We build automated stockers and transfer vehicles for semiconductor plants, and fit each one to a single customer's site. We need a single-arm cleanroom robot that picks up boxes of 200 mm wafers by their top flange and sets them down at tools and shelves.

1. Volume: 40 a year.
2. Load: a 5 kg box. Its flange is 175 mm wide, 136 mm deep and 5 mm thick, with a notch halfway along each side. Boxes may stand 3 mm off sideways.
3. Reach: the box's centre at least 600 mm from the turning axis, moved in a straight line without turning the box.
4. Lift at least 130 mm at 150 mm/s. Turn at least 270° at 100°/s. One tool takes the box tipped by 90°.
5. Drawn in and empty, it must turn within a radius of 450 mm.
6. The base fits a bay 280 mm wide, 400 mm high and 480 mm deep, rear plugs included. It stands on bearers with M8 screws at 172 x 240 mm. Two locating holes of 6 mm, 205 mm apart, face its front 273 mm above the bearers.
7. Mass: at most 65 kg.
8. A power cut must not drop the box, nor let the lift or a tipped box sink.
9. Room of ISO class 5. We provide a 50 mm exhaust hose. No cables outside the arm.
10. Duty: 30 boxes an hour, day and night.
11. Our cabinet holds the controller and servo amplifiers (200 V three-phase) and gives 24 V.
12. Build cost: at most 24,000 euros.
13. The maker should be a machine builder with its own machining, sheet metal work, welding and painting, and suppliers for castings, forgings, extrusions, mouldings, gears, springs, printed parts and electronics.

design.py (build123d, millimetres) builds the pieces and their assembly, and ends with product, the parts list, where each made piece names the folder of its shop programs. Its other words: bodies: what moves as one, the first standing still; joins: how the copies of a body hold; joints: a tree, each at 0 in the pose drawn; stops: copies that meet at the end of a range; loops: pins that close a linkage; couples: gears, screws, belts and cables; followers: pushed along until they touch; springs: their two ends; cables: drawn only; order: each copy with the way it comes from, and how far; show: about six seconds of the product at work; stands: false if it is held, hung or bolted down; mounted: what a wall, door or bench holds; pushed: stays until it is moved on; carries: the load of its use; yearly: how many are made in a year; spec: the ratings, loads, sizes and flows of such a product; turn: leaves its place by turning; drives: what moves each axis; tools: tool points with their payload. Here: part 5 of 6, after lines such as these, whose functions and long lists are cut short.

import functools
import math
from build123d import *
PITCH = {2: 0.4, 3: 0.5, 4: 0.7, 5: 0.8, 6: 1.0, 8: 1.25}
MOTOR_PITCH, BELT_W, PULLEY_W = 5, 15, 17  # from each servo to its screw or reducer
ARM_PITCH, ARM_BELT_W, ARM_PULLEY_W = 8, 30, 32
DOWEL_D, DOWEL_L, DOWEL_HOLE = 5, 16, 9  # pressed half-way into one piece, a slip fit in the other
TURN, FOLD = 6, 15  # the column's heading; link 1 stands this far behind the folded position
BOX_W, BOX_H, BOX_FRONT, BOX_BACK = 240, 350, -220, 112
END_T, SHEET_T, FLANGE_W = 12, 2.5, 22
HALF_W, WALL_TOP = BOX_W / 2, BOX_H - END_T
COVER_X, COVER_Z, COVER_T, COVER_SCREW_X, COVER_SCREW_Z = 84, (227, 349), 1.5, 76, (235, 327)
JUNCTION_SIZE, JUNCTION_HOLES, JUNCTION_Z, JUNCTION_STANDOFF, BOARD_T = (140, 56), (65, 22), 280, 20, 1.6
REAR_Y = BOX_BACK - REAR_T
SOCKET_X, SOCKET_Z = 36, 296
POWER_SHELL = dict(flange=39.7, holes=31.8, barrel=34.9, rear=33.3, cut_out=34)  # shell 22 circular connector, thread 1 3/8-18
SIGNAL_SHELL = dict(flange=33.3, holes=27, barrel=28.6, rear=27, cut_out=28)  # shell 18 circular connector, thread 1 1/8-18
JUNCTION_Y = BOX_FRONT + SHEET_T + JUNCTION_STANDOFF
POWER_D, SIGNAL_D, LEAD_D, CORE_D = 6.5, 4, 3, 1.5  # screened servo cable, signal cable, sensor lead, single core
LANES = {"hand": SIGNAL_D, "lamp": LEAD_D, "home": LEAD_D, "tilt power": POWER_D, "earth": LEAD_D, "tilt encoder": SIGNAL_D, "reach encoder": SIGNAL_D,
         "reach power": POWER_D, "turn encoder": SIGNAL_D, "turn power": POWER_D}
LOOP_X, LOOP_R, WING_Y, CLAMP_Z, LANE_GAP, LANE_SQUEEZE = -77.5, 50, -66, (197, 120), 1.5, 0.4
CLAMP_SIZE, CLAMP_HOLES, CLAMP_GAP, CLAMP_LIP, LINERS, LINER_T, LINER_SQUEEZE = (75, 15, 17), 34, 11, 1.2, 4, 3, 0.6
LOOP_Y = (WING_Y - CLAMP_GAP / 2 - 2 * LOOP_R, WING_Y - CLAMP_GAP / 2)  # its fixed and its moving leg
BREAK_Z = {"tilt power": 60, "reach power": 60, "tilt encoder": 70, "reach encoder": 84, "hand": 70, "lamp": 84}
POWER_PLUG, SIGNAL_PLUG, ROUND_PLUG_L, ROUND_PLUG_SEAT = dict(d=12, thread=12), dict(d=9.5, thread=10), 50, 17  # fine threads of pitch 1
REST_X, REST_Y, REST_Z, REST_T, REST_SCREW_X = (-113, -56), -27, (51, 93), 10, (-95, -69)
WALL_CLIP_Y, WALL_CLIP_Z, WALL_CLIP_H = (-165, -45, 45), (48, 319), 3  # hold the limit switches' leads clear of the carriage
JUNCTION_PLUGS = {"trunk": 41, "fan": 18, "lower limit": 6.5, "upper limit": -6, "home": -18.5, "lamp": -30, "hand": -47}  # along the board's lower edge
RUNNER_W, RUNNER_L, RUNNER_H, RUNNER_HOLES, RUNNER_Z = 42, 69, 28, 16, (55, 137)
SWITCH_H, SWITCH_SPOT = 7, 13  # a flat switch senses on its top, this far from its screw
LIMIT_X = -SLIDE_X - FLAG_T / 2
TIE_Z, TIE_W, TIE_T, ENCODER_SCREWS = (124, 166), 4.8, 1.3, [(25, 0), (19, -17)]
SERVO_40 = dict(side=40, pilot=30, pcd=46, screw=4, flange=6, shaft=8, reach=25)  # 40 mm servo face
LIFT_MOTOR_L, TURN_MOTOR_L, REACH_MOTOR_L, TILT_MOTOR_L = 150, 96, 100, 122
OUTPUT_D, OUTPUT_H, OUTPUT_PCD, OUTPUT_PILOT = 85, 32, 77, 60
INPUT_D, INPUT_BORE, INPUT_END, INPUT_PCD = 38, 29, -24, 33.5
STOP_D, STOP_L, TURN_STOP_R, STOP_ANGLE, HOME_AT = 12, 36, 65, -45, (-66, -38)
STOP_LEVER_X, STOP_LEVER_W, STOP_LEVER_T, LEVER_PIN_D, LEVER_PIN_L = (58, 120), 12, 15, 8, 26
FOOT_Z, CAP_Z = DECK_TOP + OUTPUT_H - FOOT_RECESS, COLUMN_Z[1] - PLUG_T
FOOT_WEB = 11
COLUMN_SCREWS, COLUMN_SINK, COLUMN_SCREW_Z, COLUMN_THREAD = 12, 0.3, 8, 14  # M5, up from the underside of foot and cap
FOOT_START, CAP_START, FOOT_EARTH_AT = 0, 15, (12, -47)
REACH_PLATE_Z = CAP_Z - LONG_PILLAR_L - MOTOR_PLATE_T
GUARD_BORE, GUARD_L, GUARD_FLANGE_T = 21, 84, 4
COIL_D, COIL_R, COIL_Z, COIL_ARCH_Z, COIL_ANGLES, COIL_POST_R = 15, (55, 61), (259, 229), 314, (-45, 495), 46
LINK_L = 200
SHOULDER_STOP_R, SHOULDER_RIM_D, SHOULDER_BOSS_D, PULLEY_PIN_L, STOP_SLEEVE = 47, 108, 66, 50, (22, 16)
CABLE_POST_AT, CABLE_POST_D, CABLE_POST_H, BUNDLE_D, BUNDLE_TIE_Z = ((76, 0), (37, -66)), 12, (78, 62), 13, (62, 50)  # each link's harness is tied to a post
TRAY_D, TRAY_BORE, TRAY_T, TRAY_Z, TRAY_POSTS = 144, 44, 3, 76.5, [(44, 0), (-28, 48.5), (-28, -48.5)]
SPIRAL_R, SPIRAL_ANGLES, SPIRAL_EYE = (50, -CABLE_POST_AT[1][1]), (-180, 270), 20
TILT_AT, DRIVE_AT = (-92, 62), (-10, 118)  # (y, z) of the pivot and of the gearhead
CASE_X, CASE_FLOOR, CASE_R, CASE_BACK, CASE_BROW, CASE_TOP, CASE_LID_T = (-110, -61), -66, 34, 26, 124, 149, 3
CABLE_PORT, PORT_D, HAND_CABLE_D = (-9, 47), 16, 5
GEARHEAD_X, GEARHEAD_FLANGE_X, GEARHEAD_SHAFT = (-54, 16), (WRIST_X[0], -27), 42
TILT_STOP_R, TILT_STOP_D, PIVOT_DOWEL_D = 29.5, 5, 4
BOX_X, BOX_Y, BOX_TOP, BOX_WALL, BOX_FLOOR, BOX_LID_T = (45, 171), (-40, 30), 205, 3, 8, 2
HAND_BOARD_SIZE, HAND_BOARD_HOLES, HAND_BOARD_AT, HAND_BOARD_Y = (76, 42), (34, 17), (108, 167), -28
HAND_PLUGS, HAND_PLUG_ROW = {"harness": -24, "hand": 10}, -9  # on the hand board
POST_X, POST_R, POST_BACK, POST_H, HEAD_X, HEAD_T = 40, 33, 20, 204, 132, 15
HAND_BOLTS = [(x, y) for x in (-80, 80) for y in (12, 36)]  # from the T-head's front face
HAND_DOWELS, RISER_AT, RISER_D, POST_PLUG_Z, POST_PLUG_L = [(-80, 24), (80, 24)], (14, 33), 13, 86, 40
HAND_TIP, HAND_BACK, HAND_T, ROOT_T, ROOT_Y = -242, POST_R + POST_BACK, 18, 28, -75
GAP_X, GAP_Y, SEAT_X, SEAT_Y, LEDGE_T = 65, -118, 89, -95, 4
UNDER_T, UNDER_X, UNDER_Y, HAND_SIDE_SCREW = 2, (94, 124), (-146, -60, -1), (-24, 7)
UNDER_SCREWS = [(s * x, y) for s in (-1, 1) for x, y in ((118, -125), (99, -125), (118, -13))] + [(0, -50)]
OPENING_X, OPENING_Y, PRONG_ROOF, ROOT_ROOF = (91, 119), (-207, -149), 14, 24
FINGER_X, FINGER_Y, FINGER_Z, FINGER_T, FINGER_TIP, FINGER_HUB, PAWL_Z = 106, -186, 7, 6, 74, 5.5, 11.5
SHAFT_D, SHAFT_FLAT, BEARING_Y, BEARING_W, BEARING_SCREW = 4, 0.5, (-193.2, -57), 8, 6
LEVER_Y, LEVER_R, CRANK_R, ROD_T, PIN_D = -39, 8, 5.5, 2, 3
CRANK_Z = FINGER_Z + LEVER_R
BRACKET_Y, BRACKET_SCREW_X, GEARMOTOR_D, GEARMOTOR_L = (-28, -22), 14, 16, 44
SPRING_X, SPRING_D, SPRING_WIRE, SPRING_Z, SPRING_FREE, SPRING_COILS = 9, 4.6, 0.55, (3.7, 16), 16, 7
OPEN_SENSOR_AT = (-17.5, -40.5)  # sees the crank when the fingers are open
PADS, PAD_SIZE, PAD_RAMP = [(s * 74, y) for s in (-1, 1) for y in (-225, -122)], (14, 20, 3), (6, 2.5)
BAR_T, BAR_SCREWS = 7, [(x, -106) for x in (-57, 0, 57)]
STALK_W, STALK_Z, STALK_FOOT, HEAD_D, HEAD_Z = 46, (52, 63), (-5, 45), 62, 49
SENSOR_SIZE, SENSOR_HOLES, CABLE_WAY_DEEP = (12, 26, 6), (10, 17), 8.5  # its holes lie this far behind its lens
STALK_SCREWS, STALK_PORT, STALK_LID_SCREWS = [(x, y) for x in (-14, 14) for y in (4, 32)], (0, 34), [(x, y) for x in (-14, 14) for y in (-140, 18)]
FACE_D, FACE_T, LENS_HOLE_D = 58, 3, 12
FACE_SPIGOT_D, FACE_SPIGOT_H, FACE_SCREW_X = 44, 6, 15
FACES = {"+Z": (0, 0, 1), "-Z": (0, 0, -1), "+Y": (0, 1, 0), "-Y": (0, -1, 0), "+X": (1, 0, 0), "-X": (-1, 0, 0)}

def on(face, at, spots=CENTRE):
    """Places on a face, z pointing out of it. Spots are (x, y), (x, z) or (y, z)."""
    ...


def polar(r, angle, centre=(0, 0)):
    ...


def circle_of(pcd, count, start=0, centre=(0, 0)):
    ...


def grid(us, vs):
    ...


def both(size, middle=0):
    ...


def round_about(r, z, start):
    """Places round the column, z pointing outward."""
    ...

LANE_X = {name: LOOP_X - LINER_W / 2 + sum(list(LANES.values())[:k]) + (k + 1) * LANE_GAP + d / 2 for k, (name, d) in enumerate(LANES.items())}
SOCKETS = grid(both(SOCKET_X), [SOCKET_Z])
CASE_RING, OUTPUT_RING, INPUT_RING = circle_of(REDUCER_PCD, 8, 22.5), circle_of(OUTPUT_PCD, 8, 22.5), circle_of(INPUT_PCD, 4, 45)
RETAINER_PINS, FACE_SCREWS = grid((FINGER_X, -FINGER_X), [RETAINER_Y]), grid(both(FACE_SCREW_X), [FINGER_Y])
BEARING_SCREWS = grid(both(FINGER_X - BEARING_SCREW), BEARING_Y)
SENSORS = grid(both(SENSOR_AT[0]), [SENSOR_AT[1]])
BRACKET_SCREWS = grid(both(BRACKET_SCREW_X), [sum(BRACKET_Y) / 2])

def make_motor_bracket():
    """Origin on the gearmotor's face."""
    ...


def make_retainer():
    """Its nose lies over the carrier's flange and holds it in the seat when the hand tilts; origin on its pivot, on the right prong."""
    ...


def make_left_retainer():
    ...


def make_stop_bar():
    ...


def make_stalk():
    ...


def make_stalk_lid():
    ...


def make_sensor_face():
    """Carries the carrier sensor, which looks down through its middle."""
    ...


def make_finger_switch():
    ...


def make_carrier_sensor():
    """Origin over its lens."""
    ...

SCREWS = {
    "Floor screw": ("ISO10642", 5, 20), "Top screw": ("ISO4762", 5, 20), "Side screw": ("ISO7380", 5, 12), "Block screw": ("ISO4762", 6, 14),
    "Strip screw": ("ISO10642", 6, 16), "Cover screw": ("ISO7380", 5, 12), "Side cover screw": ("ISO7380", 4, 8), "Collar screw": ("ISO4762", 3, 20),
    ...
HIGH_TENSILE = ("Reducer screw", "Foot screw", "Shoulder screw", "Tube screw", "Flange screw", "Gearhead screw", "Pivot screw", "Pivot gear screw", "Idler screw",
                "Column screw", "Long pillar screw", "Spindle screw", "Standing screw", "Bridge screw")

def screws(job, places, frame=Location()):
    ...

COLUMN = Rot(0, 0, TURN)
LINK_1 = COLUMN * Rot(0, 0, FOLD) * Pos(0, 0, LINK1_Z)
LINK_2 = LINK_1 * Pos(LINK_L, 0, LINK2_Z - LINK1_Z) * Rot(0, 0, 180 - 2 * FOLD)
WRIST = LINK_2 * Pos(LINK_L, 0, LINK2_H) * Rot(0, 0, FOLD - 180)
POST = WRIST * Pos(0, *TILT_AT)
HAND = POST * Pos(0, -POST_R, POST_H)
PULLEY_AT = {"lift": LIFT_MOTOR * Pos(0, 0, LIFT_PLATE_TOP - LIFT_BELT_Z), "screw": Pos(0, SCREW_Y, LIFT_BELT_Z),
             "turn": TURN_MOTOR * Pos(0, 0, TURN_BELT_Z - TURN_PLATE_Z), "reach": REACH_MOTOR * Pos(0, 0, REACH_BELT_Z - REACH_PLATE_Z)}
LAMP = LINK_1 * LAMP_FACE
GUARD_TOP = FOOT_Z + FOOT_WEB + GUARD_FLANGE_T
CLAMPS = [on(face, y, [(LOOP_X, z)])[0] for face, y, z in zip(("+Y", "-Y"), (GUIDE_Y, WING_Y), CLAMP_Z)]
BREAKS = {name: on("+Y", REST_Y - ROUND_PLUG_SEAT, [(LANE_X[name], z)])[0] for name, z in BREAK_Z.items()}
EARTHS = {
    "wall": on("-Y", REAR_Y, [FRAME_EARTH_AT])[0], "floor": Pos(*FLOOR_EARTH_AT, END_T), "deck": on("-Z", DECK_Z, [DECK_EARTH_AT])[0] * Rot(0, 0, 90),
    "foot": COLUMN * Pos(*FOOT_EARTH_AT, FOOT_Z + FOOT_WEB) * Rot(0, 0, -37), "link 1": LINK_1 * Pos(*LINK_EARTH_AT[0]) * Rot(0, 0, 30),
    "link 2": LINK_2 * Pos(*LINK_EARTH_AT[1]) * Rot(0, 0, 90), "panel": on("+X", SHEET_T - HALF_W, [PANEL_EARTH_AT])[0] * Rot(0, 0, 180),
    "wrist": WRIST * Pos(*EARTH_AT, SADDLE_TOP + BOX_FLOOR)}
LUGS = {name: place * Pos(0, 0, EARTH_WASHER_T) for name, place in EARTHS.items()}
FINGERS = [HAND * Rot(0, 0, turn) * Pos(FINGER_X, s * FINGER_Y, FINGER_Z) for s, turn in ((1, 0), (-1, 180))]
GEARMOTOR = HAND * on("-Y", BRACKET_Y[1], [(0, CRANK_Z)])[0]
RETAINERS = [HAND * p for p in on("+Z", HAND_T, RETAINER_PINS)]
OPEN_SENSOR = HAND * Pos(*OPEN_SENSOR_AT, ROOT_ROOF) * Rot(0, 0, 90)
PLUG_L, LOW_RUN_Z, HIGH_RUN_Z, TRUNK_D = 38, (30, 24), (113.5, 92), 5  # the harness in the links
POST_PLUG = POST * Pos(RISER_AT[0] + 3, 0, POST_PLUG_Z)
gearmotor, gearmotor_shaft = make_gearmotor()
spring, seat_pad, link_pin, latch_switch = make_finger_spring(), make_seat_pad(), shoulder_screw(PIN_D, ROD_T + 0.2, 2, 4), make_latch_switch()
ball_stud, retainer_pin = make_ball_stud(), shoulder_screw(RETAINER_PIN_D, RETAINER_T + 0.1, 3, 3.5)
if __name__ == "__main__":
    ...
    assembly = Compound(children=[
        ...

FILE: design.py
        HAND * Pos(0, BRACKET_Y[1], CRANK_Z) * make_motor_bracket(),  # Motor bracket-1
        GEARMOTOR * gearmotor,  # Gearmotor-1
        GEARMOTOR * gearmotor_shaft,  # Gearmotor shaft-1
        *[p * Pos(SPRING_X, 0, SPRING_Z[0] - FINGER_Z) * spring for p in FINGERS],  # Finger spring
        *[HAND * p * latch_switch for p in on("+Z", PRONG_ROOF, SENSORS)],  # Latch switch
        OPEN_SENSOR * make_finger_switch(),  # Finger switch-1
        *[HAND * p * seat_pad for p in on("+Z", LEDGE_T, PADS)],  # Seat pad
        RETAINERS[0] * make_retainer(),  # Retainer-1
        RETAINERS[1] * make_left_retainer(),  # Left retainer-1
        *[p * retainer_pin for p in RETAINERS],  # Retainer pin
        *[p * Pos(0, 0, FINGER_HUB) * ball_stud for p in FINGERS],  # Ball stud
        HAND * Pos(0, 0, LEDGE_T) * make_stop_bar(),  # Stop bar-1
        HAND * make_stalk(),  # Stalk-1
        HAND * Pos(0, 0, STALK_Z[1]) * make_stalk_lid(),  # Stalk lid-1
        HAND * Pos(0, FINGER_Y, HEAD_Z + FACE_SPIGOT_H) * make_carrier_sensor(),  # Carrier sensor-1
        HAND * Pos(0, FINGER_Y, HEAD_Z - FACE_T) * make_sensor_face(),  # Sensor face-1
        *screws("Hand bolt", on("+Z", ROOT_T - 10, HAND_BOLTS), HAND),  # Hand bolt
        *screws("Under screw", on("-Z", 0, UNDER_SCREWS), HAND),  # Under screw
        *screws("Hand side screw", on("+X", HEAD_X, [HAND_SIDE_SCREW]), HAND),  # Hand side screw
        *screws("Pad screw", on("+Z", LEDGE_T + PAD_SIZE[2], PADS), HAND),  # Pad screw
        *screws("Bar screw", on("+Z", LEDGE_T + BAR_T, BAR_SCREWS), HAND),  # Bar screw
        *screws("Prong screw", on("+Z", HAND_T, BEARING_SCREWS[::2] + SENSORS) + on("+Z", ROOT_T, [OPEN_SENSOR_AT]), HAND),  # Prong screw
        *screws("Root screw", on("+Z", ROOT_T, BEARING_SCREWS[1::2]), HAND),  # Root screw
        *screws("Bracket screw", on("+Z", ROOT_T, BRACKET_SCREWS), HAND),  # Bracket screw
        *screws("Gearmotor screw", on("-Y", BRACKET_Y[0], grid(both(5.5), [CRANK_Z])), HAND),  # Gearmotor screw
        *screws("Finger set screw", on("-Z", FINGER_Z - SHAFT_D / 2 + SHAFT_FLAT - 3, grid((FINGER_X, -FINGER_X), (FINGER_Y, LEVER_Y))) + on("+X", 4, [(LEVER_Y, CRANK_Z)]), HAND),  # Finger set screw
        *screws("Stalk screw", on("-Z", ROOT_ROOF, STALK_SCREWS), HAND),  # Stalk screw
        *screws("Stalk lid screw", on("+Z", STALK_Z[1] + COVER_T, STALK_LID_SCREWS), HAND),  # Stalk lid screw
        *screws("Face screw", on("+Z", STALK_Z[1], FACE_SCREWS), HAND),  # Face screw
        *screws("Sensor screw", on("+Z", HEAD_Z + FACE_SPIGOT_H + SENSOR_SIZE[2], grid([0], SENSOR_HOLES)), HAND * Pos(0, FINGER_Y, 0)),  # Sensor screw
    ])


# ================================================================ the product
WHITE, BARE, BLACK = "#f2f2f0 paint", "aluminium", "black paint"
AL, CAST, STEEL, STAINLESS = "aluminium 6061-T6", "aluminium A356", "steel DC01", "stainless steel 304"  # the castings are heat-treated to T6 before they are milled
GEAR_STEEL = "alloy steel 42CrMo4"
MADE = {
    "Bottom plate": (AL, BARE), "Top plate": (AL, "polished aluminium"), "Front panel": (STEEL, WHITE), "Left panel": (STEEL, WHITE), "Right panel": (STEEL, WHITE),
    "Side cover": ("aluminium 5052-H32", BARE), "Window cover": ("aluminium 5052-H32", BARE), "Rear wall": (AL, "black anodised aluminium"), "Mounting block": (AL, WHITE), "Mounting strip": ("mild steel S235", "zinc steel"),
    "Front cover": (STAINLESS, "brushed stainless steel"), "Collar": (AL, WHITE), "Junction board": ("FR4", "green plastic"), "Pillar": (AL, BARE), "Long pillar": (AL, BARE),
    "Lift plate": (AL, "black anodised aluminium"), "Slide plate": (AL, "black anodised aluminium"), "Gusset": (AL, "black anodised aluminium"),
    "Carriage deck": (AL, "black anodised aluminium"), "Turn plate": (AL, "black anodised aluminium"), "Input pulley": (AL, BARE), "Cable guard": ("acetal (POM)", "white plastic"),
    "Column": (AL, WHITE), "Column foot": (AL, BARE), "Column cap": (AL, BARE), "Reach plate": (AL, BARE), "Pulley tube": (GEAR_STEEL, "blackened steel"),
    "Guard disc": ("acrylic", "#6f93d2 plastic"), "Shoulder hub": (AL, BARE), "Shoulder pulley": (AL, BARE), "Link 1": (CAST, WHITE), "Link 1 lid": (AL, WHITE),
    "Lamp plate": (STEEL, WHITE), "Elbow plate": (AL, WHITE), "Elbow spindle": (AL, BARE), "Elbow pulley": (AL, BARE), "Joint flange": (AL, BARE), "Link 2": (CAST, WHITE),
    "Link 2 lid": (AL, WHITE), "Standing pulley": (AL, BARE), "Wrist pulley": (AL, BARE), "Wrist ring": ("stainless steel 303", "polished stainless steel"),
    "Wrist base": (AL, WHITE), "Gearhead saddle": (AL, WHITE), "Drive box": (AL, WHITE), "Drive box lid": ("aluminium 5052-H32", WHITE), "Hand board": ("FR4", "green plastic"),
    "Tilt case": (AL, WHITE), "Tilt lid": ("aluminium 5052-H32", WHITE), "Bearing spacer": (AL, BARE), "Bearing keeper": (STAINLESS, "stainless steel"),
    "Pivot shaft": ("steel C45", "blackened steel"), "Pivot gear": (GEAR_STEEL, "blackened steel"), "Post": (AL, WHITE), "Post cover": ("aluminium 5052-H32", WHITE),
    "Post side cover": ("aluminium 5052-H32", WHITE), "Post boss": (AL, WHITE), "Hand": (AL, BARE), "Under plate": ("aluminium 5052-H32", BARE),
    "Finger": ("stainless steel 303", "stainless steel"), "Finger shaft": ("stainless steel 303", "stainless steel"), "Finger bearing": ("phosphor bronze", "bronze"),
    "Finger lever": ("stainless steel 303", "stainless steel"), "Finger crank": ("stainless steel 303", "stainless steel"), "Finger rod": (STAINLESS, "stainless steel"),
    "Motor bracket": (AL, BARE), "Finger spring": ("spring steel", "steel"), "Seat pad": ("acetal (POM)", "white plastic"), "Stop bar": (AL, BARE),
    "Stalk": (AL, WHITE), "Stalk lid": ("aluminium 5052-H32", WHITE), "Sensor face": ("phenolic laminate", "#5e3219 plastic"),
    "Retainer": ("stainless steel 303", "stainless steel"), "Limit flag": ("mild steel S235", "zinc steel"), "Belt hatch": ("aluminium 5052-H32", BARE),
    "Left retainer": ("stainless steel 303", "stainless steel"), "Wrist plate": (AL, WHITE), "Tilt pinion": (GEAR_STEEL, "blackened steel"), "Idle gear": (GEAR_STEEL, "blackened steel"),
    "Idle stud": ("steel C45", "blackened steel"), "Harness clamp": (AL, "black anodised aluminium"), "Loop bracket": (AL, "black anodised aluminium"),
    "Loop guide": (AL, "black anodised aluminium"), "Plug rest": (AL, "black anodised aluminium"), "Clamp liner": ("rubber EPDM", "black rubber"),
    "Stop lever": (GEAR_STEEL, "blackened steel"), "Buffer bridge": (AL, "black anodised aluminium"), "Coil tray": ("acetal (POM)", "white plastic"),
    "Cable duct": ("PA12", "white plastic"), "Servo hatch": ("aluminium 5052-H32", WHITE),
}


def threads(size, places, depth, male=False, pitch=None):
    return [{"male": male, "d": size, "pitch": pitch or PITCH[size], "from": list(p.position), "to": list((p * Pos(0, 0, -depth)).position)} for p in places]


def unit(name, finish, material, parts):
    """The parts of one bought unit, with their grams."""
    return {part: {"bought": name, "finish": finish, "material": material, "grams": grams} for part, grams in parts.items()}


def toothed_belt(name, length, width=BELT_W, pitch=MOTOR_PITCH, cord="aramid"):
    return unit(f"toothed belt {length}-{pitch}M-{width}, urethane with {cord} cord", "black rubber", "rubber", {name: round(length * width * {5: 0.0036, 8: 0.0047}[pitch])})


BOUGHT = {
    **unit("profile rail guide, size 20, 320 long, with two runner blocks", "steel", "steel", {"Rail": 660, "Runner": 240}),
    **unit("ball screw 16 x 10 with flanged nut", "steel", "steel", {"Ball screw": 440, "Ball nut": 220}),
    **unit("ball screw support unit FK12, paired angular contact bearings with lock nut", "blackened steel", "steel", {"Screw support": 210, "Support rings": 50}),
    **unit("AC servo motor 200 V 400 W 3000 rpm, 60 frame, 24 V brake, absolute encoder", BLACK, "steel", {"Lift servo": 1630, "Lift servo shaft": 70}),
    **unit("AC servo motor 200 V 400 W 3000 rpm, 60 frame, absolute encoder", BLACK, "steel", {"Turn servo": 1100, "Turn servo shaft": 70}),
    **unit("AC servo motor 200 V 150 W 3000 rpm, 40 frame, absolute encoder", BLACK, "steel", {"Reach servo": 545, "Reach servo shaft": 25}),
    **unit("AC servo motor 200 V 100 W 3000 rpm, 40 frame, 24 V brake, absolute encoder", BLACK, "steel", {"Tilt servo": 655, "Tilt servo shaft": 25}),
    **unit("hollow-shaft strain wave reducer, size 25, 100:1, with crossed-roller output bearing", "steel", "steel", {"Reducer case": 660, "Reducer output": 560, "Reducer input": 220}),
    **unit("strain wave gearbox, size 17, 100:1, 79 flange, for a 40 frame servo", "steel", "steel", {"Gearhead": 630, "Gearhead output": 190, "Gearhead hub": 60}),
    **unit("crossed-roller bearing RU85, 55 x 120 x 15, sealed", "steel", "steel", {"Inner ring": 340, "Outer ring": 620}),
    **unit("sealed ball bearing 6808, 40 x 52 x 7", "steel", "steel", {"Spindle bearing inner": 12, "Spindle bearing outer": 21}),
    **unit("sealed ball bearing 6806, 30 x 42 x 7", "steel", "steel", {"Pivot bearing inner": 9, "Pivot bearing outer": 17}),
    **unit("sealed ball bearing 6002 C3, 15 x 32 x 9", "steel", "steel", {"Idle bearing inner": 11, "Idle bearing outer": 19}),
    **unit("toothed idler pulley 22-8M-30, flanged, on two ball bearings and an eccentric of 5 throw, for an M8 screw", BARE, "aluminium", {"Idler hub": 110, "Idler": 130}),
    **unit("geared DC motor 16 mm, 24 V 2 W, 157:1", "steel", "steel", {"Gearmotor": 38, "Gearmotor shaft": 2}),
    **unit("timing pulley 24-5M-15, flanged, bore 14 with keyway", BARE, "aluminium", {"Motor pulley": 50}),
    **unit("timing pulley 24-5M-15, without flanges, bore 10 with keyway", BARE, "aluminium", {"Screw pulley": 48}),
    **unit("timing pulley 18-5M-15, flanged, bore 8 with keyway", BARE, "aluminium", {"Small pulley": 29}),
    **toothed_belt("Lift belt", 250), **toothed_belt("Turn belt", 320), **toothed_belt("Reach belt", 240),
    **toothed_belt("Arm belt", 712, ARM_BELT_W, ARM_PITCH, "high-torque carbon"), **toothed_belt("Forearm belt", 680, ARM_BELT_W, ARM_PITCH, "high-torque carbon"),
    **unit("keyless locking bush 25 x 47 x 22, 200 N m, a taper clamp with six screws", "steel", "steel", {"Locking bush": 200}),
    **unit("low parallel key DIN 6885-3, 6 x 4 x 22", "steel", "steel", {"Tube key": 4}),
    **unit("shim ring 25 x 32 x 1", "steel", "steel", {"Tube shim": 2.4}),
    **unit("ground spacer ring 15 x 20 x 2", "steel", "steel", {"Idle spacer": 2.1}),
    **unit("urethane buffer block 22 x 18 x 12, 95 Shore A", "#c98a2b rubber", "rubber", {"Buffer": 5}),
    **unit("urethane buffer bush 12 x 22 x 16, 95 Shore A", "#c98a2b rubber", "rubber", {"Stop sleeve": 5}),
    **unit("amber LED marker lamp 24 V 1 W", "#e0ac12 plastic", "PC", {"Lamp": 55}),
    **unit("base gasket of the marker lamp, 2 thick", "#efe9c8 rubber", "silicone", {"Lamp base": 10}),
    **unit("axial fan 60 x 15, 24 V 2 W", "black plastic", "PBT", {"Fan": 45}),
    **unit("duct flange for a 60 mm fan, with finger grille and spigot for a 50 exhaust hose", "black plastic", "ABS", {"Exhaust spigot": 14}),
    **unit("crimp ring terminal M4, 1.5 to 4 mm2", "steel", "copper", {"Earth lug": 1}),
    **unit("serrated contact washer DIN 6798 A 4.3", "stainless steel", "stainless steel", {"Earth washer": 0.2}),
    **unit("hexagon spacer M3 x 20, tapped through", "steel", "brass", {"Spacer": 3}),
    **unit("slit push-in cable bush for a 20 hole", "black plastic", "PA6", {"Cable bush": 0.5}),
    **unit("slit push-in cable bush for an 18 hole", "black plastic", "PA6", {"Tube bush": 0.5}),
    **unit("plain nylon bush 18 x 20 x 16", "black plastic", "PA6", {"Port bush": 1.1}),
    **unit("plain nylon bush 14 x 16 x 6", "black plastic", "PA6", {"Pivot bush": 0.3}),
    **unit("flanged spacer bush 4.5 x 8 x 4.5, flange 14", "stainless steel", "stainless steel", {"Disc bush": 2.3}),
    **unit("precision shim ring 38 x 41.8, from a set of 0.3 to 0.9 in steps of 0.02", "steel", "steel", {"Bearing shim": 1}),
    **{name: {"bought": f"hardened dowel pin DIN 6325 {d} x {length}", "finish": "steel", "material": "steel", "grams": round(0.0062 * d * d * length, 1)} for name, (d, length) in {
        "Stop pin": (STOP_D, STOP_L), "Foot stop pin": (STOP_D, STOP_L), "Pulley stop pin": (STOP_D, PULLEY_PIN_L), "Tilt stop pin": (TILT_STOP_D, 18), "Pivot dowel": (PIVOT_DOWEL_D, 12),
        "Joint dowel": (DOWEL_D, DOWEL_L), "Lever pin": (LEVER_PIN_D, LEVER_PIN_L)}.items()},
    **unit("circular connector, shell 22, 21 way, 600 V 13 A, keyed flange socket", "steel", "aluminium", {"Power socket": 50}),
    **unit("circular connector, shell 22, right-angle cable plug", "steel", "aluminium", {"Power elbow plug": 95}),
    **unit("circular connector, shell 22, straight cable plug", "steel", "aluminium", {"Power host plug": 85}),
    **unit("circular connector, shell 18, 32 way, 250 V 7 A, keyed flange socket", "steel", "aluminium", {"Socket": 35}),
    **unit("circular connector, shell 18, right-angle cable plug", "steel", "aluminium", {"Elbow plug": 70}),
    **unit("circular connector, shell 18, straight cable plug", "steel", "aluminium", {"Host plug": 60}),
    **{name: {"bought": f"keyed in-line connector pair, {kind}", "finish": "#e3d5b8 plastic", "material": "PA6", "grams": grams} for name, (kind, grams) in {
        "Lift power plug": ("4 way, 600 V 15 A", 12), "Brake plug": ("2 way, 50 V 3 A", 4), "Inline plug": ("9 way, 50 V 2 A, for an encoder", 9),
        "Post plug": ("round, 16 way, 50 V 1 A", 9)}.items()},
    **{name: {"bought": f"round push-pull connector pair, each with a keying of its own, {kind}", "finish": "chrome", "material": "brass", "grams": grams} for name, (kind, grams) in {
        "Power break plug": ("12 plug and M12 x 1 bulkhead socket, 6 way, 250 V 7 A", 24), "Tilt plug": ("12 plug and cable socket, 6 way, 250 V 7 A", 22),
        "Signal break plug": ("9.5 plug and M10 x 1 bulkhead socket, 9 way, 50 V 2 A", 14), "Wrist plug": ("9.5 plug and cable socket, 9 way, 50 V 2 A", 13)}.items()},
    **unit("cable tie 4.8 x 300", "white plastic", "PA6", {"Cable tie": 2}),
    **unit("cable tie 4.8 x 120", "white plastic", "PA6", {"Link tie": 1}),
    **unit("cable tie 4.8 x 160", "white plastic", "PA6", {"Column tie": 1}),
    **unit("cable tie 2.5 x 100", "white plastic", "PA6", {"Trunk tie": 0.2}),
    **unit("self-adhesive cable clip for 3.5", "black plastic", "PA6", {"Wall clip": 0.6}),
    **unit("urethane bumper 12 x 14 with M5 stud", "black rubber", "rubber", {"Bumper": 5}),
    **unit("flat inductive proximity switch 24 V, top sensing, 4 mm range", "black plastic", "PBT", {"Proximity switch": 8}),
    **unit("miniature inductive proximity switch 24 V, 2.5 mm range", "steel", "stainless steel", {"Finger switch": 8}),
    **unit("flat inductive proximity switch 24 V, 6 x 9 x 26, side sensing, 1.2 mm range", "black plastic", "PBT", {"Latch switch": 3}),
    **unit("flat photoelectric sensor 24 V, diffuse with background suppression, 20 to 100 mm", "black plastic", "PBT", {"Carrier sensor": 6}),  # the seated flange is 41 from its lens
    **unit("hardened shoulder screw 3 x 2.2, M2", "steel", "steel", {"Link pin": 0.5}),
    **unit("hardened shoulder screw 4 x 3.1, M3", "steel", "steel", {"Retainer pin": 1}),
    **unit("hardened ball stud, 4 ball, M3", "steel", "steel", {"Ball stud": 0.7}),
    **unit("shaft end washer 20 x 5.3 x 1.5", "steel", "steel", {"Shaft end washer": 3}),
    **unit("countersunk socket screw M2 x 6", "stainless steel", "stainless steel", {"Under screw": 0.2}),
    **{name: {"bought": size} for name, size in {
        "Top bearing inner": "BEARING 6000", "Top bearing outer": "BEARING 6000", "Tube bearing inner": "BEARING 6205", "Tube bearing outer": "BEARING 6205",
        "Duct insert": "INSERT M3x6", "Cover washer": "ISO7089 M5",
        "Top washer": "ISO7089 M5", "Strip pin": "ISO2338 6x26", "Hand dowel": "ISO2338 5x16",
        "Frame nut": "CLINCH M5", "Cover nut": "CLINCH M4", "Lamp nut": "CLINCH M3", "Lift nut": "ISO4032 M5", "Small nut": "ISO4032 M4"}.items()},
}
for job, (standard, d, length) in SCREWS.items():
    BOUGHT.setdefault(job, {"bought": f"{standard} M{d}x{length}", "finish": "blackened steel" if job in HIGH_TENSILE else "stainless steel"})
for name, holes in {
    "Runner": threads(5, on("-Y", -RUNNER_H, grid(both(RUNNER_HOLES), both(RUNNER_HOLES))), 7),
    "Spacer": threads(3, on("+Z", JUNCTION_STANDOFF), JUNCTION_STANDOFF),
    "Reducer output": threads(4, on("+Z", OUTPUT_H, OUTPUT_RING), 11),
    "Reducer input": threads(3, on("-Z", INPUT_END, INPUT_RING), 8),
    "Gearhead": threads(4, on("-Z", GEARHEAD_X[0] - GEARHEAD_X[1], circle_of(SERVO_40["pcd"], 2, 45)), 9),
    "Gearhead output": threads(5, on("+Z", GEARHEAD_SHAFT), 13),
    "Gearmotor": threads(2, on("+Z", 0, grid(both(5.5), [0])), 4.8),
    "Motor pulley": threads(4, on("+X", 16), 7), "Screw pulley": threads(4, on("+X", 16), 9.5), "Small pulley": threads(4, on("+X", 11.5), 6),
    "Lift servo": threads(3, on("-Z", -LIFT_MOTOR_L, ENCODER_SCREWS), 8), "Bumper": threads(5, on("+Z", 0), 6, True), "Link pin": threads(2, on("+Z", 0), 4, True),
    "Under screw": threads(2, on("+Z", -1.3), 4.7, True), "Latch switch": threads(3, on("+Z", 0), 6), "Finger switch": threads(3, on("+Z", 0), 6),
    "Power break plug": threads(POWER_PLUG["thread"], on("+Z", ROUND_PLUG_SEAT + REST_T), REST_T, True, 1),
    "Signal break plug": threads(SIGNAL_PLUG["thread"], on("+Z", ROUND_PLUG_SEAT + REST_T), REST_T, True, 1),
    "Retainer pin": threads(3, on("+Z", 0), 3.5, True), "Ball stud": threads(3, on("+Z", 0), 3, True),
    "Socket": threads(SIGNAL_SHELL["barrel"], on("+Z", 19), 16, True, 1.41), "Elbow plug": threads(SIGNAL_SHELL["barrel"], on("+Z", 19), 12, False, 1.41),
    "Power socket": threads(POWER_SHELL["barrel"], on("+Z", 19), 16, True, 1.41), "Power elbow plug": threads(POWER_SHELL["barrel"], on("+Z", 19), 12, False, 1.41),
}.items():
    BOUGHT[name]["threads"] = holes


def c(name, first=1, last=None):
    """The names of a piece's copies, from first to last."""
    return [f"{name}-{k}" for k in range(first, (last or first) + 1)]


def point(frame, x=0, y=0, z=0):
    return [round(v, 3) for v in (frame * Pos(x, y, z)).position]


def way(frame, x=0, y=0, z=0):
    return [round(v, 5) for v in ((frame * Pos(x, y, z)).position - frame.position).normalized()]


BASE = Location()
UP, DOWN, FRONT, REAR, LEFT, RIGHT = ([*FACES[f]] for f in ("+Z", "-Z", "-Y", "+Y", "-X", "+X"))
AHEAD, BEHIND, PORT, STARBOARD = way(WRIST, y=-1), way(WRIST, y=1), way(WRIST, x=-1), way(WRIST, x=1)  # ahead is where the hand points, port is on the left as seen from the front
bodies = {"base": []}


def put(body, copies, direction=None, travel=40, **how):
    """A step of the assembly; body is what the copies move with, or a list with one for each."""
    for k, copy in enumerate(copies):
        bodies.setdefault(body if isinstance(body, str) else body[k], []).append(copy)
    return {"put": copies, **({"from": direction, "travel": travel} if direction else {}), **how}


def group(name, steps, direction, travel):
    return [{"group": name, "steps": steps}, {"put": ["@" + name], "from": direction, "travel": travel}]


def radial_screws(first, start):
    return [put("column", c("Column screw", first + k), way(COLUMN * p, z=1), 20) for k, p in enumerate(round_about(0, 0, start))]


def ring_joint(k, fixed, moving, plate, pulley):
    """A plate with its crossed-roller ring, and the pulley and flange on the inner ring."""
    return [put(fixed, c(plate)), put([fixed, moving], c("Outer ring", k) + c("Inner ring", k), DOWN), put(fixed, c("Ring screw", 8 * k - 7, 8 * k), DOWN),
            put(moving, c(pulley), DOWN), put(moving, c("Joint flange", k), UP), put(moving, c("Flange screw", 8 * k - 7, 8 * k), UP)]


def tensioner(k, link, frame, aside):
    """The idler comes down inside the belt, and its flanges go over the belt's edges as it is pushed out."""
    first = [round(v, 3) for v in (frame * Pos(*aside)).position - frame.position]
    return [put([link, f"idler {k}"], c("Idler hub", k) + c("Idler", k), path=[first, [0, 0, 100]]), put(link, c("Idler screw", k), UP, 110)]


def clamp_steps(k, body):
    """The liners are slipped on to the cables first, and come in with them."""
    out = way(CLAMPS[k - 1], z=1)
    return [*[put(body, [copy], out, 20) for copy in c("Clamp liner", LINERS * (k - 1) + 1, LINERS * k)], put(body, c("Harness clamp", k), out, 20),
            put(body, c("Loop clamp screw", 2 * k - 1, 2 * k), out, 30)]


def earth_steps(body, name, travel=40):
    k, out = list(EARTHS).index(name) + 1, way(EARTHS[name], z=1)
    fixing = c("Frame earth screw", k) if k <= 6 else c("Small nut", k - 4)
    return [put(body, copy, out, travel) for copy in (c("Earth washer", k), c("Earth lug", k), fixing)]


def finger_steps(k, finger, rod):
    return [put(finger, c("Finger shaft", k)), put(finger, c("Finger", k), AHEAD, 20), put(finger, c("Finger set screw", 2 * k - 1), DOWN, 8),
            put("post", c("Finger bearing", 2 * k - 1), AHEAD, 12), put("post", c("Finger bearing", 2 * k), BEHIND, 22),
            put(finger, c("Finger lever", k), BEHIND, 10), put(finger, c("Finger set screw", 2 * k), DOWN, 8),
            put(rod, c("Finger rod", k), BEHIND, 10), put(finger, c("Link pin", k + 2), BEHIND, 10)]


LAMP_OUT, LAMP_IN = way(LAMP, z=1), way(LAMP, z=-1)
# The belts are endless. A servo's belt goes round its flanged pulley, slides on to the plain one and is tensioned at the step that says "wound"
# The arm's belts go in slack, and are timed and tensioned in the folded pose with the lids off
order = [
    put("base", c("Bottom plate")), put("base", c("Bumper", 1, 2), UP), *earth_steps("base", "floor"),
    *group("guides", [
        put("base", c("Rear wall")), put("base", c("Rail", 1, 2), FRONT), put("base", c("Rail screw", 1, 12), FRONT), put("carriage", c("Runner", 1, 4), UP, 330),
        *group("slide", [put("carriage", c("Slide plate")), put("carriage", c("Gusset", 1, 2), FRONT), put("carriage", c("Gusset screw", 1, 4), REAR),
                         put("carriage", c("Limit flag"), LEFT), put("carriage", c("Flag screw", 1, 2), LEFT)], FRONT, 40),
        put("carriage", c("Runner screw", 1, 16), FRONT), put("base", c("Proximity switch", 1, 2), LEFT), put("base", c("Switch screw", 1, 2), FRONT, 16),
        put("base", c("Power socket") + c("Socket"), REAR), put("base", c("Socket screw", 1, 8), REAR), put("base", c("Fan"), REAR), put("base", c("Exhaust spigot"), REAR),
        put("base", c("Fan screw", 1, 4), REAR), *earth_steps("base", "wall")], UP, 60),
    put("base", c("Floor screw", 1, 2), DOWN), put("base", c("Pillar", 1, 4), UP),
    *group("lift drive", [
        put("base", c("Lift plate")), put(["base", "lift screw"], c("Screw support") + c("Support rings"), UP), put("base", c("Support screw", 1, 4), UP),
        put(["base", "lift rotor"], c("Lift servo") + c("Lift servo shaft"), UP), put("base", c("Lift servo screw", 1, 4), UP, 160), put("base", c("Lift nut", 1, 4), DOWN),
        put(["lift screw", "carriage"], c("Ball screw") + c("Ball nut"), UP, 70), put("lift screw", c("Screw pulley"), DOWN), put("lift rotor", c("Motor pulley"), DOWN),
        put("lift rotor", c("Pulley set screw", 1), way(PULLEY_AT["lift"], x=1), 20), put("lift screw", c("Pulley set screw", 2), RIGHT, 20),
        put("base", c("Lift belt"), in_place="wound"), put("base", c("Cable tie", 1, 2), in_place="tied"), put("base", c("Encoder screw", 1, 2), UP)], UP, 60),
    put("base", c("Pillar screw", 1, 4), UP, 60), put("base", c("Belt hatch"), DOWN), put("base", c("Hatch screw", 1, 2), DOWN),
    *group("turn drive", [
        put("carriage", c("Carriage deck")), put(["carriage", "column", "turn input"], c("Reducer case") + c("Reducer output") + c("Reducer input"), UP),
        put("carriage", c("Reducer screw", 1, 8), UP), put("turn input", c("Input pulley"), DOWN), put("turn input", c("Input screw", 1, 4), DOWN),
        put("carriage", c("Lever pin"), UP), put("carriage", c("Stop lever"), UP),
        *group("buffers", [put("carriage", c("Buffer bridge")), put("carriage", c("Buffer", 1, 2), DOWN)], UP, 40), put("carriage", c("Bridge screw", 1, 4), UP),
        put("carriage", c("Proximity switch", 3), UP), put("carriage", c("Switch screw", 3), UP), put("carriage", c("Pillar", 5, 7), DOWN),
        *earth_steps("carriage", "deck"),
        *group("loop bracket", [put("carriage", c("Loop bracket")), *clamp_steps(2, "carriage")], DOWN, 40), put("carriage", c("Deck screw", 9, 10), UP),
        *group("turn motor", [
            put("carriage", c("Turn plate")), put(["carriage", "turn rotor"], c("Turn servo") + c("Turn servo shaft"), DOWN), put("carriage", c("Turn servo screw", 1, 4), DOWN, 110),
            put("turn rotor", c("Motor pulley", 2), UP), put("turn rotor", c("Pulley set screw", 3), way(PULLEY_AT["turn"], x=1), 20)], DOWN, 50),
        put("carriage", c("Pillar screw", 5, 7), DOWN, 110), put("carriage", c("Turn belt"), in_place="wound")], UP, 330),
    put("carriage", c("Deck screw", 1, 8), UP), put("carriage", c("Ball nut screw", 1, 4), path=[[0, 0, -58], [-160, 0, 0]]),
    *group("plug rest", [put("carriage", c("Plug rest")), put("carriage", c("Power break plug", 1, 2) + c("Signal break plug", 1, 4), FRONT)], LEFT, 80),
    put("carriage", c("Deck screw", 11, 12), UP),
    *group("column", [
        put("column", c("Column foot")), put("column", c("Foot stop pin"), UP, 50), put("column", c("Cable guard"), UP, 100), put("column", c("Tube screw", 1, 2), UP),
        put("column", c("Pillar", 8), UP), put("column", c("Coil post screw"), UP, 50), put("column", c("Column tie"), in_place="tied"),
        *earth_steps("column", "foot"), put("column", c("Column"), UP, 80), *radial_screws(1, FOOT_START)], UP, 240),
    put("column", c("Foot screw", 1, 8), UP, 260),
    *group("reach drive", [
        put("column", c("Column cap")), put(["column", "link 1", "reach input"], c("Reducer case", 2) + c("Reducer output", 2) + c("Reducer input", 2), DOWN),
        put("column", c("Reducer screw", 9, 16), DOWN), put("reach input", c("Input pulley", 2), DOWN), put("reach input", c("Input screw", 5, 8), DOWN),
        put("column", c("Long pillar", 1, 3), DOWN, 60),
        *group("reach motor", [
            put("column", c("Reach plate")), put("column", c("Joint dowel", 1, 2), DOWN), put("column", c("Small nut", 1, 2), UP),
            put(["column", "reach rotor"], c("Reach servo") + c("Reach servo shaft"), DOWN), put("column", c("Reach servo screw", 1, 2), DOWN, 100),
            put("reach rotor", c("Small pulley"), UP), put("reach rotor", c("Pulley set screw", 4), way(PULLEY_AT["reach"], x=1), 20)], DOWN, 50),
        put("column", c("Long pillar screw", 1, 3), DOWN, 100), put("column", c("Reach belt"), in_place="wound"),
        put("column", c("Pulley tube"), DOWN, 190), put("column", c("Tube screw", 3, 6), DOWN)], UP, 180),
    *radial_screws(COLUMN_SCREWS + 1, CAP_START),
    put("base", c("Inline plug") + c("Brake plug") + c("Lift power plug"), LEFT), put("base", c("Trunk tie"), in_place="tied"),
    *group("frame", [
        put("base", c("Front panel")), put("base", c("Left panel") + c("Right panel"), REAR), put("base", c("Frame nut", 1, 6), UP), put("base", c("Frame nut", 7, 12), DOWN),
        put("base", c("Cover nut", 1, 4), RIGHT), put("base", c("Cover nut", 5, 8), LEFT), put("base", c("Cover nut", 9, 12), REAR), put("base", c("Mounting block"), FRONT), put("base", c("Block screw", 1, 4), REAR),
        *group("board", [put("base", c("Junction board")), put("base", c("Spacer", 1, 4), FRONT), put("base", c("Board screw", 1, 4), REAR)], REAR, 40),
        put("base", c("Spacer screw", 1, 4), FRONT),  # with these undone, the board comes out endwise through the hatch
        *group("loop guide", [put("base", c("Loop guide")), *clamp_steps(1, "base")], RIGHT, 40), put("base", c("Harness screw", 1, 2), LEFT), put("base", c("Wall clip", 1, 6), RIGHT),
        put("base", c("Frame earth screw", 7), LEFT), *earth_steps("base", "panel")], FRONT, 340),
    put("base", c("Floor screw", 3, 8), DOWN), put("base", c("Side screw", 1, 3), LEFT), put("base", c("Side screw", 4, 6), RIGHT),
    put(["lift screw", "base"], c("Top bearing inner") + c("Top bearing outer"), UP, 20),
    *group("top", [put("base", c("Top plate")), put("base", c("Collar"), UP), put("base", c("Collar screw", 1, 4), DOWN), put("base", c("Bumper", 3, 4), DOWN)], UP, 240),
    put("base", c("Top washer", 1, 8), UP), put("base", c("Top screw", 1, 8), UP),
    put("base", c("Strip pin", 1, 2), FRONT), put("base", c("Mounting strip", 1, 2), FRONT), put("base", c("Strip screw", 1, 4), FRONT),
    put("base", c("Front cover"), FRONT), put("base", c("Cover washer", 1, 4), FRONT), put("base", c("Cover screw", 1, 4), FRONT),
    put("base", c("Side cover"), RIGHT), put("base", c("Side cover screw", 1, 4), RIGHT),
    put("column", c("Guard disc"), UP, 115), put("column", c("Disc bush", 1, 6), UP), put("column", c("Disc screw", 1, 6), UP),
    put("link 1", c("Shoulder hub"), UP, 115), put(["column", "link 1"], c("Tube bearing inner") + c("Tube bearing outer"), UP, 70),
    put("link 1", c("Link 1"), UP, 110), put("link 1", c("Shoulder screw", 1, 8), UP, 150), put("link 1", c("Stop pin", 1, 2), UP, 130),
    put("link 1", c("Joint dowel", 3, 4) + c("Joint dowel", 7, 8), UP, 130), put("link 1", c("Elbow spindle"), UP, 130), put("link 1", c("Spindle screw", 1, 4), UP, 180),
    put("link 1", c("Joint dowel", 5, 6), UP),
    put("column", c("Tube shim"), UP, 60), put("column", c("Tube key"), way(COLUMN, x=1), 10), put("column", c("Tube key", 2), way(COLUMN, x=-1), 10),
    *group("shoulder pulley", [put("column", c("Shoulder pulley")), put("column", c("Pulley stop pin"), DOWN), put("column", c("Stop sleeve"), DOWN)], UP, 110),
    put("column", c("Locking bush"), UP, 60), put("column", c("Tube bush"), UP, 70), put("link 1", c("Arm belt"), UP, 150),
    *group("elbow", ring_joint(1, "link 1", "link 2", "Elbow plate", "Elbow pulley"), UP, 150), put("link 1", c("Lid screw", 1, 5), UP), *tensioner(1, "link 1", LINK_1, (-0.7, -3.6)),
    put("link 1", c("Link tie"), in_place="tied"), *earth_steps("link 1", "link 1", 60), put("link 1", c("Link 1 lid"), UP), put("link 1", c("Lid screw", 6, 10), UP),
    put(["link 1", "link 2"], c("Spindle bearing inner") + c("Spindle bearing outer"), UP, 70),
    *group("lamp", [put("link 1", c("Lamp plate")), put("link 1", c("Lamp nut", 1, 2), LAMP_IN), put("link 1", c("Lamp base"), LAMP_OUT), put("link 1", c("Lamp"), LAMP_OUT),
                    put("link 1", c("Lens screw", 1, 2), LAMP_OUT)], LAMP_OUT, 40),
    put("link 1", c("Cover washer", 5, 8), LAMP_OUT), put("link 1", c("Lamp plate screw", 1, 4), LAMP_OUT),
    put("link 2", c("Link 2"), UP, 70), put("link 2", c("Joint screw", 1, 8), UP, 120), put("link 1", c("Standing pulley"), UP, 70), put("link 1", c("Standing screw", 1, 4), UP, 80),
    put("link 1", c("Cable bush"), UP, 60), put("link 2", c("Joint dowel", 9, 10), UP), put("link 2", c("Link tie", 2), in_place="tied"), *earth_steps("link 2", "link 2", 100),
    put("link 2", c("Forearm belt"), UP, 70), *group("wrist joint", ring_joint(2, "link 2", "wrist", "Wrist plate", "Wrist pulley"), UP, 70), put("link 2", c("Lid screw", 11, 15), UP),
    *tensioner(2, "link 2", LINK_2, (0.6, -3.6)), *tensioner(3, "link 2", LINK_2, (0.6, 3.6)),
    put("link 2", c("Coil tray"), UP), put("link 2", c("Tray screw", 1, 3), UP), put("link 2", c("Link 2 lid"), UP), put("link 2", c("Lid screw", 16, 20), UP),
    put("link 2", c("Wrist ring"), UP), put("link 2", c("Wrist ring screw", 1, 4), UP), put("wrist", c("Wrist base"), UP), put("wrist", c("Joint screw", 9, 16), UP, 90),
    *group("drive box", [
        put("wrist", c("Gearhead saddle")), put("wrist", c("Drive box"), UP), put("wrist", c("Saddle screw", 1, 2), DOWN), put("wrist", c("Earth screw"), DOWN),
        put("wrist", c("Port bush"), DOWN), *earth_steps("wrist", "wrist"),
        put("wrist", c("Hand board"), BEHIND, 70), put("wrist", c("Board screw", 5, 8), BEHIND, 70)], UP, 40),

    put("wrist", c("Saddle screw", 3, 6), UP, 80),
    *group("tilt drive", [
        put("wrist", c("Tilt case")), put("wrist", c("Idle stud"), PORT, 70),
        put(["wrist", "tilt output", "tilt rotor"], c("Gearhead") + c("Gearhead output") + c("Gearhead hub"), STARBOARD, 60),
        put("wrist", c("Gearhead screw", 1, 6), STARBOARD, 70), put(["post", "wrist"], c("Pivot bearing inner", 2) + c("Pivot bearing outer", 2), PORT, 105),
        put("wrist", c("Bearing spacer"), PORT, 100), put("wrist", c("Bearing shim"), PORT, 60),
        put(["post", "wrist"], c("Pivot bearing inner") + c("Pivot bearing outer"), PORT, 60),
        put("wrist", c("Bearing keeper"), PORT, 50), put("wrist", c("Keeper screw", 1, 3), PORT, 55),
        *group("pivot", [put("post", c("Pivot shaft")), put("post", c("Pivot dowel", 1, 2), PORT), put("post", c("Pivot dowel", 3, 4), STARBOARD)], STARBOARD, 90),
        put("post", c("Pivot gear"), PORT, 50), put("post", c("Pivot gear screw", 1, 4), PORT), put("post", c("Pivot bush"), PORT), put("tilt output", c("Tilt pinion"), PORT, 50),
        put("tilt output", c("Shaft end washer"), PORT), put("tilt output", c("Shaft end screw"), PORT)], PORT, 100),
    put("wrist", c("Case screw", 1, 4), PORT, 80),
    *group("idle gear", [put("idle gear", c("Idle gear")), put(["wrist", "idle gear"], c("Idle bearing inner") + c("Idle bearing outer"), STARBOARD),
                         put("wrist", c("Idle spacer"), PORT), put(["wrist", "idle gear"], c("Idle bearing inner", 2) + c("Idle bearing outer", 2), PORT)], PORT, 50),
    put("wrist", c("Shaft end washer", 2), PORT), put("wrist", c("Shaft end screw", 2), PORT),
    *group("duct", [put("wrist", c("Cable duct")), put("wrist", c("Duct insert", 1, 2), PORT, 15)], PORT, 60),
    put("wrist", c("Tilt lid"), PORT), put("wrist", c("Tilt lid screw", 1, 5), PORT), put("wrist", c("Duct screw", 1, 2), PORT),
    put(["wrist", "tilt rotor"], c("Tilt servo") + c("Tilt servo shaft"), STARBOARD, 190), put("wrist", c("Tilt servo screw", 1, 2), STARBOARD, 170),
    put("wrist", c("Servo hatch"), STARBOARD), put("wrist", c("Box lid screw", 5, 7), STARBOARD), put("wrist", c("Tilt plug") + c("Wrist plug", 1, 2), BEHIND),
    put("wrist", c("Drive box lid"), BEHIND), put("wrist", c("Box lid screw", 1, 4), BEHIND),
    *group("post", [put("post", c("Post")), put("post", c("Post boss"), PORT), put("post", c("Boss screw"), STARBOARD, 100), put("post", c("Tilt stop pin"), PORT),
                    put("post", c("Hand dowel", 1, 2), UP)], STARBOARD, 60),
    put("post", c("Pivot screw", 1, 6), STARBOARD, 60),
    *group("hand", [
        put("post", c("Hand")),
        put("post", c("Latch switch", 1, 2) + c("Finger switch"), DOWN), put("post", c("Prong screw", 3, 5), UP), put("post", c("Finger spring", 1, 2), DOWN),
        *group("fingers", [
            put("finger crank", c("Finger crank")),
            *group("right finger", finger_steps(1, "right finger", "right rod"), BEHIND, 10), *group("left finger", finger_steps(2, "left finger", "left rod"), BEHIND, 10),
            put("finger crank", c("Link pin", 1, 2), BEHIND, 10),
            *group("finger motor", [put("post", c("Motor bracket")), put(["post", "finger crank"], c("Gearmotor") + c("Gearmotor shaft"), BEHIND),
                                    put("post", c("Gearmotor screw", 1, 2), AHEAD)], BEHIND, 30),
            put("finger crank", c("Finger set screw", 5), STARBOARD, 8)], DOWN, 40),
        put("post", c("Prong screw", 1, 2) + c("Root screw", 1, 2) + c("Bracket screw", 1, 2), UP, 22),
        put("post", c("Under plate"), DOWN), put("post", c("Under screw", 1, 7), DOWN), put("post", c("Seat pad", 1, 4), UP), put("post", c("Pad screw", 1, 4), UP),
        put("post", c("Stop bar"), UP, 20), put("post", c("Bar screw", 1, 3), UP, 20), put("post", c("Hand side screw"), STARBOARD, 20),
        put(["right finger", "left finger"], c("Ball stud", 1, 2), UP, 20), put(["right retainer", "left retainer"], c("Retainer") + c("Left retainer"), UP, 20),
        put("post", c("Retainer pin", 1, 2), UP, 20),
        *group("stalk", [put("post", c("Stalk")), put("post", c("Sensor face"), DOWN), put("post", c("Face screw", 1, 2), UP), put("post", c("Carrier sensor"), UP),
                         put("post", c("Sensor screw", 1, 2), UP), put("post", c("Stalk lid"), UP), put("post", c("Stalk lid screw", 1, 4), UP)], UP, 40),
        put("post", c("Stalk screw", 1, 4), DOWN)], UP, 40),
    put("post", c("Hand bolt", 1, 4), UP), put("post", c("Post plug"), AHEAD, 50), put("post", c("Post cover"), AHEAD), put("post", c("Post cover screw", 1, 4), AHEAD),
    put("post", c("Post side cover"), STARBOARD), put("post", c("Post side screw", 1, 4), STARBOARD),
    put("base", c("Power elbow plug") + c("Elbow plug"), REAR), put("base", c("Power host plug") + c("Host plug"), UP),
    put("base", c("Side cover", 2), LEFT), put("base", c("Side cover screw", 5, 8), LEFT), put("base", c("Window cover"), FRONT), put("base", c("Side cover screw", 9, 12), FRONT),
]


def hinge(name, on_body, frame, axis, at=(0, 0, 0), moves=None, **more):
    return {"name": name, "type": "hinge", "on": on_body, "moves": moves or name, "at": point(frame, *at), "axis": axis, **more}


def by_belt(follows, drive, follower, driver, band):
    return {"follows": follows, "drive": drive, "between": [follower, driver], "belt": band}


def meshed(follows, drive, teeth, follower, driver):
    return {"follows": follows, "drive": drive, "ratio": -teeth[1] / teeth[0], "between": [follower, driver]}


def geared(follows, drive, ratio, follower, driver):
    return {"follows": follows, "drive": drive, "ratio": ratio, "between": [follower, driver], "unit": True}


# ================================================================ the harness
def lay(body, frame, *points):
    """Corners of a cable's way on one body."""
    return [(body, (frame * Pos(*p)).position) for p in points]


def in_base(*points):
    return lay("base", BASE, *points)


def headings(path):
    return [(b - a).normalized() for (_, a), (_, b) in zip(path, path[1:])]


def lane(path, shift):
    """The way of one cable of a bundle; it starts shifted from the bundle's middle."""
    ways, shift = headings(path), Vector(shift)
    shifted = [(path[0][0], path[0][1] + shift)]
    for (body, at), before, after in zip(path[1:], ways, ways[1:] + ways[-1:]):
        mitre = (before + after).normalized()
        shifted.append((body, at + shift - before * (shift.dot(mitre) / before.dot(mitre))))
        shift -= mitre * (2 * shift.dot(mitre))
    return shifted


def cable(d, finish, *paths):
    """Follows each path, its corners bent to 3.5 diameters and its close points joined in one curve; from one path to the next it hangs free."""
    points, r = [], 3.5 * d
    for path in paths:
        ways = headings(path)
        points.append((*path[0], ways[0]))
        for (_, last), (body, at), before, after in zip(path, path[1:], ways, ways[1:]):
            half = math.radians(before.get_angle(after)) / 2
            if half < (0.3 if (at - last).length < 38 else 0.1):
                points.append((body, at, (before + after).normalized()))
                continue
            crown = at + (after - before).normalized() * r * (1 / math.cos(half) - 1)
            points += [(body, at - before * r * math.tan(half), before), (body, crown, (before + after).normalized()), (body, at + after * r * math.tan(half), after)]
        points.append((*path[-1], ways[-1]))
    return {"d": d, "finish": finish, "through": [[body, [round(v, 2) for v in at], [round(v, 4) for v in heading]] for body, at, heading in points]}


def wires(d, finishes, *paths):
    """Single cores that run together."""
    def shifted(path, k):
        across = Plane(path[0][1], z_dir=headings(path)[0])
        return lane(path, across.from_local_coords(polar(0.5 * d / math.sin(math.pi / len(finishes)), 360 * k / len(finishes))) - across.origin)
    return [cable(d, finish, *(shifted(path, k) for path in paths)) for k, finish in enumerate(finishes)]


POWER, SIGNAL, BLUE, IVORY, AMBER = "black rubber", "#3a3a3e rubber", "#2c3f9e rubber", "#ece5d8 rubber", "#dcb86e rubber"
EARTH, EARTH_PIN = "#8fb12e rubber", -4.5
PAIR, SENSOR_CORES = ("#a83a32 rubber", POWER), ("#6b4226 rubber", POWER, BLUE)
WALL_X, FRONT_Y, FEED_Z, GUARD_RUN_Z, DECK_RUN_Z = SHEET_T - HALF_W, BOX_FRONT + 13, 176, FOOT_Z + FOOT_WEB - GUARD_L - 20, 98


def from_socket(k, pin, z, rise=0):
    """From a pin of a rear socket down the rear wall and onto the floor."""
    x, y = SOCKETS[k][0] + (pin - 1.5) * 7, REAR_Y - (14 if rise else 20)
    return in_base((x, BOX_BACK - 8, SOCKET_Z + rise), (x, y, SOCKET_Z + rise), (x, y, z), (x, 30, z))


def from_board(plug, z):
    x = JUNCTION_PLUGS[plug]
    return in_base((x, JUNCTION_Y - 3, JUNCTION_Z - JUNCTION_SIZE[1] / 2 + 2), (x, JUNCTION_Y - 3, z))


def floor_feed(name, z):
    """Along the floor and up toward the service loop."""
    x = LANE_X[name]
    return in_base((x, -70, z), (x, -140, z), (x, -140, 138))


def servo_feed(name):
    """From the rear sockets: power cables lie over the encoder cables."""
    axis, kind = name.split()
    socket, z = (0, END_T + 9) if kind == "power" else (1, END_T + 3)
    return from_socket(socket, ("lift", "tilt", "reach", "turn").index(axis), z) + floor_feed(name, z)


def board_feed(name, z):
    return from_board(name, z) + in_base(*[(LANE_X[name], JUNCTION_Y - 3, height) for height in (z, FEED_Z)])


def looped(name, finish, feed, turn_z, onward):
    """From its feed up through the guide's clamp, over the service loop, and down through the carriage's clamp."""
    x, (fixed, moving) = LANE_X[name], (z + LINERS * LINER_T / 2 for z in CLAMP_Z)
    arch = [(x, *polar(LOOP_R, angle, (sum(LOOP_Y) / 2, fixed))) for angle in range(180, 70, -15)]
    return cable(LANES[name], finish, feed + in_base((x, LOOP_Y[0], FEED_Z), *arch),
                 lay("carriage", BASE, (x, LOOP_Y[1], moving), (x, LOOP_Y[1], turn_z)) + onward)


def limit_lead(plug, run_z, clip_z, tail_z):
    x = WALL_X + WALL_CLIP_H
    return cable(LEAD_D, SIGNAL, from_board(plug, run_z) + in_base((x, FRONT_Y, run_z), (x, FRONT_Y, clip_z), (x, 70, clip_z), *[(LIMIT_X, REAR_Y - SWITCH_H / 2, z) for z in (clip_z, tail_z)]))


def servo_socket(body, motor, half, length, power, out, shift=0):
    """The last stretch into a servo's power or encoder socket."""
    z = (42 if power else 12) - length
    return lay(body, motor, (shift, half + 5 + out, z), (shift, half + 5, z))


def into_lug(body, name, out=12):
    return lay(body, LUGS[name], (-13 - out, 0, 2), (-13, 0, 2))


def from_lug(body, name, out=12):
    return into_lug(body, name, out)[::-1]


def into_plug(body, plug, end, out):
    return lay(body, plug, (0, 0, end + (out if end else -out)), (0, 0, end))


def on_hand_board(plug, y):
    x, z = HAND_BOARD_AT[0] + HAND_PLUGS[plug], HAND_BOARD_AT[1] - HAND_PLUG_ROW
    return lay("wrist", WRIST, (x, HAND_BOARD_Y + BOARD_T + 5, z), (x, y, z))


def winding(body, frame, radii, heights, angles):
    """Round a joint's axis, with a point every 30 degrees."""
    steps = (angles[1] - angles[0]) // 30
    marks = [[a + (b - a) * k / steps for a, b in (radii, angles, heights)] for k in range(steps + 1)]
    return lay(body, frame, *[(*polar(r, angle), z) for r, angle, z in marks])


def on_tangent(r, angle, run):
    return polar(run, angle + 90, polar(r, angle))


def at_height(corner, z):
    body, at = corner
    return [(body, Vector(at.X, at.Y, z))]


# how the cables lie in the column's bundle and in the arm's, and how far each runs on from its plug on the carriage
COIL_BUNDLE = {"tilt power": (-3.3, -2.7), "reach power": (3.3, -2.7), "tilt encoder": (-4.3, 2.6), "hand": (0, 1.5), "reach encoder": (4.3, 2.6), "lamp": (-1.55, 4.8), "earth": (1.55, 4.8)}
ARM_BUNDLE = {"tilt power": (-2.5, 0), "tilt encoder": (1, 3.9), "hand": (1, -3.9), "earth": (2.3, 0), "lamp": (4.6, -2)}
BREAK_RUN = {"tilt power": 32, "reach power": 25, "tilt encoder": 16, "reach encoder": 16, "hand": 21, "lamp": 21}
COIL_START, COIL_RISER, DROP_X, SPIRAL_Z = on_tangent(COIL_R[0], COIL_ANGLES[0], -28), (-16, -26), [x + BUNDLE_D for x, _ in CABLE_POST_AT], TRAY_Z + TRAY_T + BUNDLE_D / 2 + 0.5
COIL_WAY = (lay("carriage", BASE, (0, 0, GUARD_RUN_Z)) + lay("column", COLUMN, (0, 0, GUARD_TOP), (0, 0, COIL_ARCH_Z), (*COIL_START, COIL_ARCH_Z), (*COIL_START, COIL_Z[0]))
            + winding("column", COLUMN, COIL_R, COIL_Z, COIL_ANGLES)
            + lay("column", COLUMN, (*on_tangent(COIL_R[1], COIL_ANGLES[1], 30), COIL_Z[1]), (*COIL_RISER, COIL_Z[1]), (*COIL_RISER, COIL_ARCH_Z - 6)))
ARM_WAY = (lay("column", COLUMN, (0, 0, REACH_PLATE_Z - 20))
           + lay("link 1", LINK_1, (0, 0, HIGH_RUN_Z[0]), (DROP_X[0], 0, HIGH_RUN_Z[0]), (DROP_X[0], 0, LOW_RUN_Z[0]), (LINK_L, 0, LOW_RUN_Z[0]))
           + lay("link 2", LINK_2, (0, 0, HIGH_RUN_Z[1])) + winding("link 2", LINK_2 * Pos(SPIRAL_EYE - SPIRAL_R[0], 0), [SPIRAL_EYE] * 2, (HIGH_RUN_Z[1], HIGH_RUN_Z[1] - 2), (60, 150))
           + winding("link 2", LINK_2, SPIRAL_R, (HIGH_RUN_Z[1] - 2, SPIRAL_Z), SPIRAL_ANGLES)
           + lay("link 2", LINK_2, *[(x, -SPIRAL_R[1], z) for x, z in ((DROP_X[1], SPIRAL_Z), (DROP_X[1], LOW_RUN_Z[1]), (105, LOW_RUN_Z[1]))], (LINK_L, 0, LOW_RUN_Z[1]))
           + lay("wrist", WRIST, (0, 0, 36), (59.5, 16.5, 36), (59.5, 16.5, BOX_TOP)))
COIL_LANES = {name: lane(COIL_WAY, at) for name, at in COIL_BUNDLE.items()}
ARM_LANES = {name: lane(ARM_WAY, Vector(at).rotate(Axis.Z, TURN + FOLD)) for name, at in ARM_BUNDLE.items()}
BOARD_RUN_Z, DUCT_X = HAND_BOARD_AT[1] - HAND_PLUG_ROW, CASE_X[0] + 4.5
HAND_WAY = (on_hand_board("hand", 22.3) + lay("wrist", WRIST, (53.7, 22.3, BOARD_RUN_Z), (53.7, 22.3, 54), (-15, *CABLE_PORT), (DUCT_X, *CABLE_PORT), (DUCT_X, *TILT_AT))
            + lay("post", POST, (22, 0, 0), (22, 0, 50)) + into_plug("post", POST_PLUG, 0, 16))
RISER_WAY = into_plug("post", POST_PLUG, POST_PLUG_L, 8)[::-1] + lay("post", POST, (RISER_AT[0], 0, 150), (RISER_AT[0], 0, POST_H - 14))


def column_cable(name, finish, feed, onward):
    """In two lengths: over the service loop to its plug on the carriage, and from there up the column's coil."""
    plug, coil = BREAKS[name], COIL_LANES[name]
    lead = into_plug("carriage", plug, ROUND_PLUG_L, BREAK_RUN[name])[::-1]
    across = lay("carriage", BASE, (coil[0][1].X, lead[1][1].Y, BREAK_Z[name]))
    return [looped(name, finish, feed, BREAK_Z[name], lay("carriage", plug, (0, 0, 0))), cable(LANES[name], finish, lead + across + coil[:-1] + onward)]
